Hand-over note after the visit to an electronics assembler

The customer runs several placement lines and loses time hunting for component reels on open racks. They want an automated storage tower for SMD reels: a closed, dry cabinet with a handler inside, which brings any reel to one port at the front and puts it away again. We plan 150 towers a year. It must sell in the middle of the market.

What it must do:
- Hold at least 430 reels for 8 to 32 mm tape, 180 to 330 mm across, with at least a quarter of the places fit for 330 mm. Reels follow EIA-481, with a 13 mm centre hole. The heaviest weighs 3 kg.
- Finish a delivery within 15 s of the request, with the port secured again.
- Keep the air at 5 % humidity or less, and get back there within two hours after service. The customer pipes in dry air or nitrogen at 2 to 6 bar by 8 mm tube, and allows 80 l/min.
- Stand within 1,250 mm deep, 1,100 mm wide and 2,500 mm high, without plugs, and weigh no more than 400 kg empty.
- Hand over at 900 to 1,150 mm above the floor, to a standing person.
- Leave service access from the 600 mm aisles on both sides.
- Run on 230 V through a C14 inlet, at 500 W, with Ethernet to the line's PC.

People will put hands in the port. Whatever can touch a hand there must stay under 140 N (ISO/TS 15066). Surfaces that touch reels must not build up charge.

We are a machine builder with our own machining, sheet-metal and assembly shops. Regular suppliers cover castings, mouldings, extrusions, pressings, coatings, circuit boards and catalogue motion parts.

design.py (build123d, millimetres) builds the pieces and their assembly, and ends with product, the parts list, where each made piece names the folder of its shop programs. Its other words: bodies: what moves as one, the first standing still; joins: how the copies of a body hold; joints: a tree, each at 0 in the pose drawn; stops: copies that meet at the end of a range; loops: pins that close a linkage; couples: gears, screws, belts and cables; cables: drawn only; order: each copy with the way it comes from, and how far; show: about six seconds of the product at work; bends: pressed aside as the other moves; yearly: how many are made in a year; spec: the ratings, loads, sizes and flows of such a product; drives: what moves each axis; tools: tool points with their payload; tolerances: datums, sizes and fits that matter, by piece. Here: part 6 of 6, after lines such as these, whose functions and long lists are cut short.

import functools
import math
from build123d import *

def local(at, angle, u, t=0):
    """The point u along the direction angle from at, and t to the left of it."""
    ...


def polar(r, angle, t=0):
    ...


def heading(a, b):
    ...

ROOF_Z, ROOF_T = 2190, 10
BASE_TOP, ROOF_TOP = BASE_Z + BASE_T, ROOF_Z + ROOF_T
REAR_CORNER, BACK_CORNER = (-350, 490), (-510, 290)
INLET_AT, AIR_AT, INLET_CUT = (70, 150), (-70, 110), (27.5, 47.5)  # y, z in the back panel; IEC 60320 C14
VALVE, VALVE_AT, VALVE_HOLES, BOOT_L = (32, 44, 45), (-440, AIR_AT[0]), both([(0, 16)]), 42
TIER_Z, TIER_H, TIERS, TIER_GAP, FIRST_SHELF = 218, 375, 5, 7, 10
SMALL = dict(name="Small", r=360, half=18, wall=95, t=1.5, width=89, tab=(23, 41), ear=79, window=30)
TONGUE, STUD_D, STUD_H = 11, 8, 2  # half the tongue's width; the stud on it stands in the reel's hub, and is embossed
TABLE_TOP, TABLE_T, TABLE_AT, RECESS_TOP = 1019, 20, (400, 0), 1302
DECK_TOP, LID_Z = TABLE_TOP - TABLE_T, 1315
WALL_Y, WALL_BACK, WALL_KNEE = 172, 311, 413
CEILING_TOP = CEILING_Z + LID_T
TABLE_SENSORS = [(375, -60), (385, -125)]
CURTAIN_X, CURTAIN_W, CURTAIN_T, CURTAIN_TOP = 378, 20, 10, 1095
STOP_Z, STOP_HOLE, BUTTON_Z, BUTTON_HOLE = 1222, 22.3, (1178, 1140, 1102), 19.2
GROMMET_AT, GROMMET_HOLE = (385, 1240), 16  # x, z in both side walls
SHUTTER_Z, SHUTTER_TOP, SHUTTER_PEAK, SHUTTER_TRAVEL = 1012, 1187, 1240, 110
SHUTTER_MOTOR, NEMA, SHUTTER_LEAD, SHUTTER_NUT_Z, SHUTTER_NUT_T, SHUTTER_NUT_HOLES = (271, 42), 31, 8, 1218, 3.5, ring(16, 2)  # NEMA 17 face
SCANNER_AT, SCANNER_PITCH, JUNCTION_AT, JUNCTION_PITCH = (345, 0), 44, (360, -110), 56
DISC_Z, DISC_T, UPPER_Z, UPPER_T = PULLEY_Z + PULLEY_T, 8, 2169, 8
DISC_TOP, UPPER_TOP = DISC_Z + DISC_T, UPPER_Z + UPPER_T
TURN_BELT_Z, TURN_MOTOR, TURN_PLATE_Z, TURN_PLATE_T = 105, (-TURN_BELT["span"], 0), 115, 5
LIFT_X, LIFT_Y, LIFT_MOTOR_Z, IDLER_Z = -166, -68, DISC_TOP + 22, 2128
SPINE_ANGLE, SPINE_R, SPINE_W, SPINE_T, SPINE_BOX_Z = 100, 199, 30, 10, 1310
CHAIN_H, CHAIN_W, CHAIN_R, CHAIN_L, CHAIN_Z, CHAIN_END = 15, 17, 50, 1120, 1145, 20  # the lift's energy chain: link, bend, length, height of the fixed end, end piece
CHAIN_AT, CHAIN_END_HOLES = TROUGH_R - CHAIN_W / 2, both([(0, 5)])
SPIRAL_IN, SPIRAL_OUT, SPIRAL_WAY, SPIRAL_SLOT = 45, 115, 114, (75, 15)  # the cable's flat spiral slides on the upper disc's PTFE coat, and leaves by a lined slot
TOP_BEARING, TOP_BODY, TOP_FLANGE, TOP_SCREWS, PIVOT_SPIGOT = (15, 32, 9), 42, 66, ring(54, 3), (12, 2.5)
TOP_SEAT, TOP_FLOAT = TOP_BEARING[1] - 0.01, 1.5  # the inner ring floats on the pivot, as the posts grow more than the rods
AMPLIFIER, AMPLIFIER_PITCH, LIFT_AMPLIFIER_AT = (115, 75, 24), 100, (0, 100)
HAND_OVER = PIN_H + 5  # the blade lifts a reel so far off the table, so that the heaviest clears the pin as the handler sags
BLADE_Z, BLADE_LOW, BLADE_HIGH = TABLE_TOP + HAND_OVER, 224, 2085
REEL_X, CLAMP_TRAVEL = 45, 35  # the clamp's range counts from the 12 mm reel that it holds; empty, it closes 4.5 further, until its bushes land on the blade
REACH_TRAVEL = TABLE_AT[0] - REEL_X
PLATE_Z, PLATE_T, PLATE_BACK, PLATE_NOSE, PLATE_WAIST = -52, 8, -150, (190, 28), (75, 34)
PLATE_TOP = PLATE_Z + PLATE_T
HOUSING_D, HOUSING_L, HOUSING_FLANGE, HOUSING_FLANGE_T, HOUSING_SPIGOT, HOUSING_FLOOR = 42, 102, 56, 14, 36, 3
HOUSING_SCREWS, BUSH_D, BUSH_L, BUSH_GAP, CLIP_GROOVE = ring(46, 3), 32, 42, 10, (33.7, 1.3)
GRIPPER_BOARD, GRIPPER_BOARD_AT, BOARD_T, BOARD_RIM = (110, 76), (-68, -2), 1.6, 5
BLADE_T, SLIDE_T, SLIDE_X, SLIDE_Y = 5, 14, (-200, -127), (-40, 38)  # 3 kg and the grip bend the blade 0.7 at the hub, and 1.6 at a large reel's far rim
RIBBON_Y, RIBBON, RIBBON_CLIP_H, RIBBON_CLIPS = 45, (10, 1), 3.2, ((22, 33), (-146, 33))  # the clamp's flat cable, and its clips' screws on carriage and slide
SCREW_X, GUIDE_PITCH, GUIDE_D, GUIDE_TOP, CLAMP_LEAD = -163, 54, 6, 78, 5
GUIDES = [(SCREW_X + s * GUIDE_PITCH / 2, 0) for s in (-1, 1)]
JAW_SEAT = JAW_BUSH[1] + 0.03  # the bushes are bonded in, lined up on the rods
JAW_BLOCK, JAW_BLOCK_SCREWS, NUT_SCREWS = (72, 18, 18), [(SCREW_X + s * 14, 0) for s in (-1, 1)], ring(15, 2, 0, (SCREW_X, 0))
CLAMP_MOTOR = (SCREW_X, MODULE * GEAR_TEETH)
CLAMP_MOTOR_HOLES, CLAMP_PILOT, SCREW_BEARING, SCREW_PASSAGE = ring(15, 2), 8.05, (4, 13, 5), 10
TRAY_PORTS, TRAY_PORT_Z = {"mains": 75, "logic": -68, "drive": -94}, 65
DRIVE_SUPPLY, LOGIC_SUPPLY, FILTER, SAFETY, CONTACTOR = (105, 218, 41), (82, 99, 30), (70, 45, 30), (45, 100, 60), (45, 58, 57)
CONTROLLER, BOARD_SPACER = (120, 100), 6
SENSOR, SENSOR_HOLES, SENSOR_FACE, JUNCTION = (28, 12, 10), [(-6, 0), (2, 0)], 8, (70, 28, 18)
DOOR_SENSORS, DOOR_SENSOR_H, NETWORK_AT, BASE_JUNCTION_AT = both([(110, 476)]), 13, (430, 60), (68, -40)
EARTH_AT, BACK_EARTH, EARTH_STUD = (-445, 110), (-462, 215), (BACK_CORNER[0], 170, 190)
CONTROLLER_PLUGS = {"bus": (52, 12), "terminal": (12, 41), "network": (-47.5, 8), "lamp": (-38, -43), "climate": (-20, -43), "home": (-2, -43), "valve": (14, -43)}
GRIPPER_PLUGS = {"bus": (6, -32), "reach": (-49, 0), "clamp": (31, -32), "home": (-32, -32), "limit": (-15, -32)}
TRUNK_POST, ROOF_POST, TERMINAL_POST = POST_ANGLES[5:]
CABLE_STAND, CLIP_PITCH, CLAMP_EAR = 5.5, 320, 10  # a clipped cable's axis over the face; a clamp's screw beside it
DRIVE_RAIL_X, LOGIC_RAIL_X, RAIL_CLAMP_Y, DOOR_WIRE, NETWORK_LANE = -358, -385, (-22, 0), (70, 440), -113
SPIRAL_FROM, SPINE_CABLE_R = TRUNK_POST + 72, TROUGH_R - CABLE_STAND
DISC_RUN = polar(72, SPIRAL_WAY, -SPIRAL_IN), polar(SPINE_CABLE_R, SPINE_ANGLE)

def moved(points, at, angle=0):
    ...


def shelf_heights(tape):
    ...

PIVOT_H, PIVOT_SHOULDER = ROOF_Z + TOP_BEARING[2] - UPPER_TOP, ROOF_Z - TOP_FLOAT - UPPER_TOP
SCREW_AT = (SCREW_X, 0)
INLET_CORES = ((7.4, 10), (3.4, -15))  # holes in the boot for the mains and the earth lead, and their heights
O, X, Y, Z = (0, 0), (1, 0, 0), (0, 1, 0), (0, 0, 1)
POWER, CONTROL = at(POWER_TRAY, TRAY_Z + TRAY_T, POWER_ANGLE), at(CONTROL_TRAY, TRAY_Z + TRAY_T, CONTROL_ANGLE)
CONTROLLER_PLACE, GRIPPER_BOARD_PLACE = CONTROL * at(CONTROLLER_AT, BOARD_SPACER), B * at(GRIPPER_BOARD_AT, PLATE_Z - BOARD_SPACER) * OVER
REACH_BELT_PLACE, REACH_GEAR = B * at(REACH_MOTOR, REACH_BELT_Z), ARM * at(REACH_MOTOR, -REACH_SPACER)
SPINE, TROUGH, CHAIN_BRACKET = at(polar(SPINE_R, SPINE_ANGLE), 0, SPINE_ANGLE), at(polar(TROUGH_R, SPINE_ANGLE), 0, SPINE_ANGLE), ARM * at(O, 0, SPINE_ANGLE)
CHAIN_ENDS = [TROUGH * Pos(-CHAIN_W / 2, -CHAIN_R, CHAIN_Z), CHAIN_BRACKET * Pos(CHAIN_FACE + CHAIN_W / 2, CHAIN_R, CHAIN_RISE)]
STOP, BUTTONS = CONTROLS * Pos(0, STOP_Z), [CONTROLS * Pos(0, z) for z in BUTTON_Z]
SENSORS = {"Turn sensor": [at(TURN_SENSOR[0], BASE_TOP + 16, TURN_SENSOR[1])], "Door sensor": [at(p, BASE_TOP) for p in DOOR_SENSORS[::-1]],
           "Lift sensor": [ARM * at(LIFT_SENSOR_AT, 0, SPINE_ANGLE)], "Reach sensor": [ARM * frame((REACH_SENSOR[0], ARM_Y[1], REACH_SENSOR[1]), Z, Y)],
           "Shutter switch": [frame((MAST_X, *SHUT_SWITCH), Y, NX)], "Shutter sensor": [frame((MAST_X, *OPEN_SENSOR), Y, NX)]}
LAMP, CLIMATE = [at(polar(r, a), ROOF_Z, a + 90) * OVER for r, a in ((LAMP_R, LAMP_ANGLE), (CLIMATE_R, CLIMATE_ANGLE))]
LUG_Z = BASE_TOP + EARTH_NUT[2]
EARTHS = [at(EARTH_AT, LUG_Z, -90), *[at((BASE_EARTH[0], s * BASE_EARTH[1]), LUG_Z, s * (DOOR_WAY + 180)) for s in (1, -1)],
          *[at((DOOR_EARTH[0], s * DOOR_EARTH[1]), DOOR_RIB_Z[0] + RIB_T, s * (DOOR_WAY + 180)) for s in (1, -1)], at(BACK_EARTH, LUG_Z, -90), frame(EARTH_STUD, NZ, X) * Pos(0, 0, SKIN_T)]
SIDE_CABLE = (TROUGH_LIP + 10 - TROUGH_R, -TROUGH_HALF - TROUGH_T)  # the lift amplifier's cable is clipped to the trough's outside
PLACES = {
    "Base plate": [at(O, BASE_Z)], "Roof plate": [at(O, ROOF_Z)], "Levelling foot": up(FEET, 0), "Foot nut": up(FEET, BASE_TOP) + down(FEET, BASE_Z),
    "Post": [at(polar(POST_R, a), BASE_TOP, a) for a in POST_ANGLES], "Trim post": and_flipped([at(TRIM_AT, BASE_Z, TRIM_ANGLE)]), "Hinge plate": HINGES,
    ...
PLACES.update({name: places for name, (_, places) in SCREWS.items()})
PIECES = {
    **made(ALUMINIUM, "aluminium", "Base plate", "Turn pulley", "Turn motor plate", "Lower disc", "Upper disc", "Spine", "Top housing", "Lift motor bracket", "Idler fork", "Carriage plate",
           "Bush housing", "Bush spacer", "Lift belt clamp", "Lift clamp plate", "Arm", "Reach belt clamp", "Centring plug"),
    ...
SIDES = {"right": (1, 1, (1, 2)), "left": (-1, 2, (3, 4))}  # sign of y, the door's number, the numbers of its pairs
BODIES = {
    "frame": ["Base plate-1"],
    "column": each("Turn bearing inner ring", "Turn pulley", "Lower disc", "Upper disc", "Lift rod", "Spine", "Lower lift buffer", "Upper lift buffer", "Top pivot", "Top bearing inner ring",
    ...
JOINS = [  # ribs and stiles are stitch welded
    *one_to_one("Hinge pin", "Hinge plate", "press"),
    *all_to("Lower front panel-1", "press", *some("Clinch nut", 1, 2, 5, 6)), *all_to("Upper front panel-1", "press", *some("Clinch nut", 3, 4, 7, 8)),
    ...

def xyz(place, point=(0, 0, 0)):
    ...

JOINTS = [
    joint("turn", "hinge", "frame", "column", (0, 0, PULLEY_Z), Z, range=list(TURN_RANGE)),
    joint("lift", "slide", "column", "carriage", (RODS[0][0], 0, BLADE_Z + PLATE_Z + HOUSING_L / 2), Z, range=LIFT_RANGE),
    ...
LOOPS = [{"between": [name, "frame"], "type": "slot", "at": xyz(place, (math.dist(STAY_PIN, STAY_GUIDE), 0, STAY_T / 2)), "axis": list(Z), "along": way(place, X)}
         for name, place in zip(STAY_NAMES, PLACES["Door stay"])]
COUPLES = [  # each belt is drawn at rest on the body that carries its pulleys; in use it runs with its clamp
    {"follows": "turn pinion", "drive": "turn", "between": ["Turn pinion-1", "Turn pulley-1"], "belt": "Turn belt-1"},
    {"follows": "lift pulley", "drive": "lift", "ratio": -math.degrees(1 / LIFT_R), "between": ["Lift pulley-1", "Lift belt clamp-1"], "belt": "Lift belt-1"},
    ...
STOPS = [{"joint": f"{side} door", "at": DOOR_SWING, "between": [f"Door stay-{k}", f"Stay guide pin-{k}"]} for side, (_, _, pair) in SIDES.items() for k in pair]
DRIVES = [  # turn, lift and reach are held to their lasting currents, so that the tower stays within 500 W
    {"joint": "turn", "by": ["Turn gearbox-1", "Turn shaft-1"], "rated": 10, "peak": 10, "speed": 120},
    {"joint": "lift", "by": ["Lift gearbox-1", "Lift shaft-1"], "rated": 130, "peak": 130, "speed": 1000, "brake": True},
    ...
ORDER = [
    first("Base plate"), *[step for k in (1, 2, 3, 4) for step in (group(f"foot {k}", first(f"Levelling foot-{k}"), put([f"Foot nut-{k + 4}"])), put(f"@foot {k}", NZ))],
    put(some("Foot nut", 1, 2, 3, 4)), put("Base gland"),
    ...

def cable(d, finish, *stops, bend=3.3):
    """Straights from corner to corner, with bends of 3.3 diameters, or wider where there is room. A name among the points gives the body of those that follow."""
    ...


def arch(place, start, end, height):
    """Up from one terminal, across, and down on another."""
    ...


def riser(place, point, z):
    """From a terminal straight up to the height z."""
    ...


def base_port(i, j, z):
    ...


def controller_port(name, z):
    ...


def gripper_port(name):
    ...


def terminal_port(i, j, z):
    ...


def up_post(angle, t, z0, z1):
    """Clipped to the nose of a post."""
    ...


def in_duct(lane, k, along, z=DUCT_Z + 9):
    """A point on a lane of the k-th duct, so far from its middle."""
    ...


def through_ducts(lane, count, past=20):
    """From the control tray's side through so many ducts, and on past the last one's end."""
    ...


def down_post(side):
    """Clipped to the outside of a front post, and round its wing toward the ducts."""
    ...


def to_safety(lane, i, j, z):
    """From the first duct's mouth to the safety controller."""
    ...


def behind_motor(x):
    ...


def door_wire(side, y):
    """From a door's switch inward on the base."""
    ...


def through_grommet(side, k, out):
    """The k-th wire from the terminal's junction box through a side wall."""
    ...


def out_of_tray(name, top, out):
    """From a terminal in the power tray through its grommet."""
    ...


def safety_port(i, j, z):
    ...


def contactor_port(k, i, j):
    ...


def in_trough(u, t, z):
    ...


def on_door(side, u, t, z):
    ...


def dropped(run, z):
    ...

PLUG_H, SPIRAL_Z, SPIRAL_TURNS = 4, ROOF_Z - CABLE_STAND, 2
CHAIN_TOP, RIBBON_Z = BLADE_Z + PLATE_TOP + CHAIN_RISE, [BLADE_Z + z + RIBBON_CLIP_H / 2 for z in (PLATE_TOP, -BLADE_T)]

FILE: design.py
LOOP_Z = (CHAIN_Z + CHAIN_TOP - CHAIN_L + math.pi * CHAIN_R) / 2 - CHAIN_R
CHAIN = [xyz(CHAIN_ENDS[0]), in_trough(CHAIN_AT, -CHAIN_R, LOOP_Z), "carriage", (*xyz(CHAIN_ENDS[1])[:2], LOOP_Z), xyz(CHAIN_ENDS[1])]
UNDER_PLATE = BLADE_Z + PLATE_Z - BOARD_SPACER - PLUG_H
SPIRAL_TO = SPIRAL_WAY - 90 + 360 * SPIRAL_TURNS
SPIRAL = [(*polar(SPIRAL_OUT + (SPIRAL_IN - SPIRAL_OUT) * k / 18, SPIRAL_FROM + (SPIRAL_TO - SPIRAL_FROM) * k / 18), SPIRAL_Z) for k in range(18)]
LIFT_AMPLIFIER_SIDE, LIFT_WIRE_Z = LIFT_AMPLIFIER_AT[0] + AMPLIFIER[0] / 2, DISC_TOP + AMPLIFIER[2] / 2
BOX_BOTTOM = SPINE_BOX_Z - JUNCTION[0] / 2
UNDER_DECK = DECK_TOP - 22  # the table sensors' wires pass over a reel that is lifted off the top shelf below
POWER_CORD, SIGNAL, EARTH, SAFE = "black rubber", "grey plastic", "#7fae2e plastic", "yellow plastic"
# Rails: mains 110-240 V, 5 A, 1 mm2, from the fused and switched inlet through the filter to both supplies, all under the power cover.
#   Drive rail 24 V, 18.8 A lasting and 28 A peak, 4 mm2, from the drive supply through both contactors to the base's junction box. Amplifiers and drivers hold all drives at once to 15.5 A; at their peaks they would take 24 A.
#   Its fuses: column 15 A (1.5 mm2), turn 7.5 A (1 mm2), controller with the purge valve 3 A (0.5 mm2); in the column's box, carriage 3 A (0.5 mm2).
#   Logic rail 24 V, 2.2 A, fused 2 A, from the logic supply; it alone feeds sensors, lamp, safety controller and each board's 3.3 V, 0.5 A.
#   Both rails, CAN and two safe channels go from the base's junction box to the column's in one cable.
#   Earth: from the inlet to a stud of its own in the base, and on by leads from three more studs to both doors and the back panel; the other fixed metal is screwed to the frame on masked faces.
#   On each stud a serrated flange nut bites through the base's oxide, and the lug lies on it under a spring washer and a lock nut.
# Safety controller, two channels from each, by the yellow cables: stop button, both door switches, shutter switch, light curtain.
#   Stop button or an open door: both contactors open, the lift brake falls in and the purge valve shuts.
#   Shutter shut: it is the guard, and the axes run at full speed. Lift and turn leave the port only while the reach sensor sees the gripper in.
#   Shutter not shut: a hand may be anywhere in the port, so all that moves there stays under the 140 N that a hand bears (ISO/TS 15066), and a blocked move is reversed.
#     The turn has safe torque off. Reach (40 N, 250 mm/s), clamp (25 N) and shutter (60 N) are held by their drivers' current limits.
#     The lift's amplifier holds it to 30 mm/s, to a pull of 0 to 120 N, and the blade's top to between 1 under and 11 over the table. So the blade comes down
#     by weight alone, 45 N empty and 75 N with 3 kg, and stays 2 over the channel's floor.
#   The light curtain is no guard. It holds back the shutter and the start of a hand-over while a hand is over the table. The reel on the table is blanked,
#     and from the gripper's start until it is in again the curtain is muted.
# Turn motor (limited to 4 A) and encoder: turn amplifier. Lift motor (limited to 8 A), brake (0.3 A) and encoder: lift amplifier, by the spiral and the trough.
# Reach motor (limited to 1.4 A), clamp motor (limited to 0.16 A), their encoders, reach and lift sensors: gripper board, by the energy chain; the clamp by the flat cable.
# Shutter motor (0.74 A a phase), the sensor at the shutter's open end, scanner, buttons and table sensors: controller board, by the terminal's cable.
#   The controller switches the start button's ring (15 mA), which blinks while a reel waits on the table; the other two rings are lit from the logic rail.
# Turn sensor, lamp, purge valve (0.08 A), climate sensor, network: controller board.
CABLES = [
    cable(7, POWER_CORD, *[(x, INLET_AT[0], INLET_AT[1] + INLET_CORES[0][1]) for x in (BACK_CORNER[0] + 26, -428)], *out_of_tray("mains", (TRAY_PORTS["mains"], 70, FILTER[2]), 55)[::-1]),
    cable(5, POWER_CORD, *arch(POWER, (35, 72, FILTER[2]), (-20, 95, DRIVE_SUPPLY[2]), 65)), cable(5, POWER_CORD, *arch(POWER, (80, 46, FILTER[2]), (85, -35, LOGIC_SUPPLY[2]), 65)),
    cable(3, EARTH, *[(x, INLET_AT[0], INLET_AT[1] + INLET_CORES[1][1]) for x in (BACK_CORNER[0] + 26, EARTH_AT[0])], (EARTH_AT[0], INLET_AT[0], LUG_Z + 2.5), xyz(EARTHS[0], (18, 0, 2.5))),
    cable(8, "#3a7bd5 plastic", *[(x, *AIR_AT) for x in (BACK_CORNER[0] + 12, VALVE_AT[0] - VALVE[0] / 2)]),  # the purge gas's tube
    cable(3, EARTH, xyz(EARTHS[6], (18, 0, 2.5)), xyz(EARTHS[6], (60, 0, 2.5)), (BACK_EARTH[0], EARTH_STUD[1], LUG_Z + 2.5), xyz(EARTHS[5], (18, 0, 2.5))),
    *[cable(3, EARTH, xyz(EARTHS[n], (18, 0, 2.5)), xyz(EARTHS[n], (45, 0, 2.5)), on_door(s, 50, 60, 170), f"{side} door", on_door(s, 50, 12, 170), xyz(EARTHS[n + 2], (40, 0, 2.5)), xyz(EARTHS[n + 2], (18, 0, 2.5)))
      for side, (s, n, _) in SIDES.items()],
    cable(7, POWER_CORD, *out_of_tray("drive", (TRAY_PORTS["drive"], 90, DRIVE_SUPPLY[2]), 45), *behind_motor(DRIVE_RAIL_X), (-315, -92, 135), (-296, -150, 204), *riser(CONTROL, contactor_port(1, 1, 1), 204)[::-1]),
    cable(5, POWER_CORD, *arch(CONTROL, contactor_port(1, 1, -1), contactor_port(0, 1, 0.6), 80)),
    cable(7, POWER_CORD, *riser(CONTROL, contactor_port(0, 1, -1), 182), *base_port(1, 1, 182)[::-1]),
    *[cable(3, SAFE, *safety_port(1, j, 170), *riser(CONTROL, contactor_port(k, -1, 0), 170)[::-1]) for k, j in ((0, -2), (1, 2))],
    cable(5, POWER_CORD, *out_of_tray("logic", (35, -35, LOGIC_SUPPLY[2]), 20), (-332, 98, 182), (-362, 70, 165), *behind_motor(LOGIC_RAIL_X), (-332, -100, 130), (-325, -160, 190), *base_port(0, 1, 190)[::-1]),
    cable(5, SAFE, *safety_port(0, -3, 174), *base_port(0, -1, 174)[::-1]),
    cable(6, SIGNAL, *base_port(-1, -1, 145), *controller_port("bus", 145)[::-1]),
    cable(6, POWER_CORD, *base_port(-1, 1, 162), *riser(CONTROL, (0, 65, AMPLIFIER[2]), 162)[::-1]),
    cable(6, POWER_CORD, *riser(CONTROL, (-85, 60, AMPLIFIER[2]), 178), (TURN_MOTOR[0], -90, 178), (TURN_MOTOR[0], -22.5, 178)),
    cable(4, SIGNAL, *riser(CONTROL, (-65, 60, AMPLIFIER[2]), 165), (-345, -55, 165), (-345, 0, 165), (-345, 0, 197), (TURN_MOTOR[0] - 19, 0, 197)),
    cable(8, POWER_CORD, *base_port(1, -1, 183), *up_post(TRUNK_POST, 0, 183, SPIRAL_Z), *SPIRAL[:9], "column", *SPIRAL[9:], (*polar(-5, SPIRAL_WAY, -SPIRAL_IN), SPIRAL_Z),
          (*polar(12, SPIRAL_WAY, -SPIRAL_IN), SPIRAL_Z), *dropped([(*p, UPPER_Z - CABLE_STAND) for p in DISC_RUN], BOX_BOTTOM + JUNCTION[0])),
    cable(7, POWER_CORD, "column", in_trough(SPINE_CABLE_R - 6, -8, BOX_BOTTOM), in_trough(SPINE_CABLE_R - 6, -8, BOX_BOTTOM - 20),
          *dropped([xyz(TROUGH, (SIDE_CABLE[0], SIDE_CABLE[1] - CABLE_STAND, CHAIN_Z + 45))], 175), (45, 125, 175), (45, 125, DISC_TOP + AMPLIFIER[2])),
    cable(4, SIGNAL, "column", (LIFT_AMPLIFIER_SIDE, 72, LIFT_WIRE_Z), (75, 72, LIFT_WIRE_Z), (75, LIFT_Y, LIFT_MOTOR_Z), xyz(PLACES["Lift encoder"][0], (0, 0, -14))),
    *[cable(d, POWER_CORD, "column", (LIFT_AMPLIFIER_SIDE, y, LIFT_WIRE_Z), (y, y, LIFT_WIRE_Z), (y, -y - 28, LIFT_WIRE_Z), (x, -y - 28, LIFT_MOTOR_Z), (x, LIFT_Y - 20, LIFT_MOTOR_Z))
      for d, y, x in ((4, 84, -6), (6, 98, -55))],
    cable(CHAIN_H, "black plastic", "column", *CHAIN),  # the energy chain's links
    cable(6, POWER_CORD, "column", in_trough(SPINE_CABLE_R, 2, BOX_BOTTOM), in_trough(SPINE_CABLE_R, 2, BOX_BOTTOM - 45), in_trough(CHAIN_AT, -CHAIN_R, CHAIN_Z + CHAIN_END + 15), *CHAIN[1:4],
          (*CHAIN[4][:2], BLADE_Z + 1), (-84, 118, BLADE_Z + 1), (-72, 68, UNDER_PLATE - 1), gripper_port("bus"), bend=8),
    *[cable(d, finish, "carriage", xyz(GRIPPER_BOARD_PLACE, (GRIPPER_PLUGS["reach"][0], y, PLUG_H)), xyz(GRIPPER_BOARD_PLACE, (-GRIPPER_BOARD[0] / 2 - 11, y, PLUG_H)),
            xyz(REACH_GEAR, (31, -y - 6, z)), xyz(REACH_GEAR, (*polar(r, heading(O, (31, -y - 6))), z))) for d, finish, y, r, z in ((4, POWER_CORD, -8, 21, -28), (3, SIGNAL, 5, 17, -39))],
    cable(3, SIGNAL, "carriage", gripper_port("home"), (-100, 52, UNDER_PLATE), (-150, 52, UNDER_PLATE), *riser(SENSORS["Reach sensor"][0], (-SENSOR[0] / 2, 0, 5), UNDER_PLATE)[::-1]),
    cable(3, SIGNAL, "carriage", gripper_port("limit"), (-83, 100, UNDER_PLATE), *[in_trough(138, 14, z) for z in (UNDER_PLATE, BLADE_Z + PLATE_TOP + 5)], xyz(SENSORS["Lift sensor"][0], (-SENSOR[0] / 2, 0, 5))),
    cable(RIBBON[1], SIGNAL, "carriage", gripper_port("clamp"), (-37, 55, UNDER_PLATE), (78, RIBBON_Y, UNDER_PLATE), (78, RIBBON_Y, RIBBON_Z[0]), (-190, RIBBON_Y, RIBBON_Z[0]),
          "gripper", (-190, RIBBON_Y, RIBBON_Z[1]), (-138, RIBBON_Y, RIBBON_Z[1]), (-133, RIBBON_Y, RIBBON_Z[1] + 4), (-133, RIBBON_Y, BLADE_Z + 45), (*local(CLAMP_MOTOR, 41, 9.5), BLADE_Z + 45), bend=19),
    cable(8, SIGNAL, *controller_port("terminal", 150), in_duct("terminal", 0, -150, 150), *through_ducts("terminal", 2, 24), *up_post(TERMINAL_POST, 0, 185, LID_Z + 18), *terminal_port(-1.6, -0.5, LID_Z + 18)[::-1]),
    cable(4, SIGNAL, (SCANNER_AT[0], JUNCTION_AT[1] + JUNCTION[1] / 2, CEILING_TOP + 9), (SCANNER_AT[0], -28, CEILING_TOP + 9)),
    cable(4, POWER_CORD, *[(*p, CEILING_TOP + 9) for p in ((332, JUNCTION_AT[1] + JUNCTION[1] / 2), (332, -70), (312, -45), (312, SHUTTER_MOTOR[1]), (SHUTTER_MOTOR[0] + 21, SHUTTER_MOTOR[1]))]),
    cable(3, SAFE, *[(*p, CEILING_TOP + 9) for p in ((JUNCTION_AT[0] - JUNCTION[0] / 2, JUNCTION_AT[1]), (305, JUNCTION_AT[1]), (272, -68))],
          *[xyz(SENSORS["Shutter switch"][0], (-SENSOR[0] / 2 - out, 0, z)) for out, z in ((13, -4), (0, 5))]),
    cable(3, SIGNAL, *terminal_port(-1.6, 0.6, 1230), (285, -68, 1230), *[xyz(SENSORS["Shutter sensor"][0], (-SENSOR[0] / 2 - out, 0, z)) for out, z in ((16, -6), (0, 5))]),
    *[cable(4, SIGNAL, *dropped(through_grommet(1, k + 1, 44 + 6 * k), z), xyz(place, (0, 0, -50)), xyz(place, (0, 0, -30))) for k, (z, place) in enumerate(zip(BUTTON_Z, BUTTONS))],
    *[cable(3, SAFE, *dropped(through_grommet(s, 0, 28), CURTAIN_TOP - 15), (GROMMET_AT[0] - 2.5, s * (WALL_Y + CURTAIN_T), CURTAIN_TOP - 15)) for s in (1, -1)],
    *[cable(3, SIGNAL, *dropped(through_grommet(-1, k + 1, 56 + 6 * k), UNDER_DECK), (*p, UNDER_DECK), (*p, TABLE_TOP - 30)) for k, p in enumerate(TABLE_SENSORS[::-1])],
    cable(4, SAFE, *dropped(through_grommet(-1, 3, 76), 1130), (370, -232, 1075), *down_post(-1), *through_ducts("curtain", 2, 14)[::-1], *to_safety("curtain", -1, 3, 172)),  # light curtain and shutter switch
    cable(5, SAFE, xyz(STOP, (0, -10, -47)), *dropped([xyz(STOP, (0, -10, -70))], 1085), *down_post(1), *through_ducts("stop", 4, 30)[::-1], *to_safety("stop", -1, 1, 172)),
    cable(4, SAFE, *door_wire(1, DOOR_WIRE[1] - 60), *through_ducts("door", 5, 40)[::-1], *to_safety("door", -1, -1, 172)),
    cable(4, SAFE, *door_wire(-1, DOOR_WIRE[1]), (-105, -DOOR_WIRE[1], BASE_TOP + CABLE_STAND), (-135, -DOOR_WIRE[1], 186), *safety_port(0, 3, 186)[::-1]),
    cable(5, POWER_CORD, *controller_port("valve", 152), (-400, -150, 152), (-425, -100, 152), *riser(PLACES["Purge valve"][0], (0, 0, VALVE[2]), 152)[::-1]),
    cable(4, SIGNAL, *controller_port("lamp", 135), (*polar(281, -120), 135), in_duct("lamp", 0, -130, 135), *through_ducts("lamp", 1, 16), *up_post(ROOF_POST, 2.1, 165, ROOF_Z - 5), xyz(LAMP, (-30, 50, 5)), xyz(LAMP, (-30, 20, 5))),
    cable(4, SIGNAL, *controller_port("climate", 142), (*polar(288, -120), 142), in_duct("climate", 0, -130, 142), *through_ducts("climate", 1, 12), *up_post(ROOF_POST, -2.1, 165, ROOF_Z - 7), xyz(CLIMATE, (60, 0, 7)), xyz(CLIMATE, (27, 0, 7))),
    cable(3, SIGNAL, *[xyz(SENSORS["Turn sensor"][0], p) for p in ((-SENSOR[0] / 2, 0, 5), (-35, 0, 5))], (-120, -220, 106), (-165, -215, 128), *controller_port("home", 128)[::-1]),
    cable(5, POWER_CORD, *[xyz(CONTROLLER_PLACE, (x, CONTROLLER_PLUGS["network"][1], BOARD_T + 2)) for x in (-CONTROLLER[0] / 2, -78)],
          *[xyz(CONTROL, (NETWORK_LANE, y, z)) for y, z in ((10, CABLE_STAND), (85, CABLE_STAND), (135, 20))], *through_ducts("network", 3, 14), (365, 20, 170), (*NETWORK_AT, 170),
          *[(*p, 2.5) for p in (NETWORK_AT, (545, -20), (568, 20), (557, 118), (500, 190), (524, 235), (500, 285), (440, 322))], xyz(PLACES["Network plug"][0], (0, 0, 5)), bend=12),
]

# ---------------------------------------------------------------- fits
def fits(datum, *features):
    """A point on the face that seats, and for each round feature a point of its axis, its diameter and its band."""
    return {"general": "ISO 2768-mK", "datums": [list(datum)], "features": [{"at": list(point), "d": d, "size": band, "position": 0.05} for point, d, band in features]}


TOLERANCES = {
    "Top pivot": fits((10, 0, 0), ((0, 0, PIVOT_H - 4), TOP_BEARING[0], "h6")),
    "Top housing": fits((30, 0, ROOF_T), ((0, 0, 5), TOP_SEAT, "JS7")),
    "Bush housing": fits((0, 25, PLATE_T), ((0, 0, HOUSING_L / 2), BUSH_D, "H7")),
    "Slide": fits((SLIDE_X[1] - 3, 0, 0), ((*SCREW_AT, SLIDE_T - 2), SCREW_BEARING[1], "H7"), *[((*p, SLIDE_T / 2), GUIDE_D - 0.03, "H7") for p in GUIDES]),
    "Jaw block": fits((0, 7, 0), *[((*p, JAW_BLOCK[2] / 2), JAW_SEAT, "H7") for p in moved(GUIDES, (-SCREW_X, 0))]),
}

SHOW_SHELF = TIER_Z + 3 * TIER_H + shelf_heights(8)[6] + STUD_H + 2 - BLADE_Z
SHOW = [({"shutter": SHUTTER_TRAVEL}, 0.8), ({"reach": REACH_TRAVEL, "clamp": 20}, 0.8), ({"lift": -HAND_OVER}, 0.3), ({"clamp": 0}, 0.4), ({"lift": 0}, 0.3), ({"reach": 0}, 0.8), ({"shutter": 0}, 0.6),
        ({"turn": 132, "lift": -600}, 1.2), ({"turn": 84, "lift": SHOW_SHELF}, 1), ({"reach": SMALL["r"] - REEL_X}, 0.7), ({"reach": 0}, 0.7),
        ({"left lower lock": 90, "left upper lock": 90}, 0.3), ({"left door": 80}, 0.8)]

product = {
    "name": "SMD component storage tower", "yearly": 150, "pieces": PIECES, "bodies": BODIES, "joins": JOINS, "joints": JOINTS, "stops": STOPS, "loops": LOOPS, "couples": COUPLES, "drives": DRIVES,
    "bends": [[f"Hinge seal-{n}", f"Door-{n}"] for _, n, _ in SIDES.values()],
    "tools": [{"on": "Blade-1", "at": [REEL_X, 12, BLADE_Z], "payload_kg": 3}],
    "cables": CABLES, "order": ORDER, "tolerances": TOLERANCES,
    "show": [{"move": move, "seconds": seconds} for move, seconds in SHOW],
    "spec": {"size": [1100, 980, 2200], "grams": 300000, "volts": 230, "watts": 500},
}
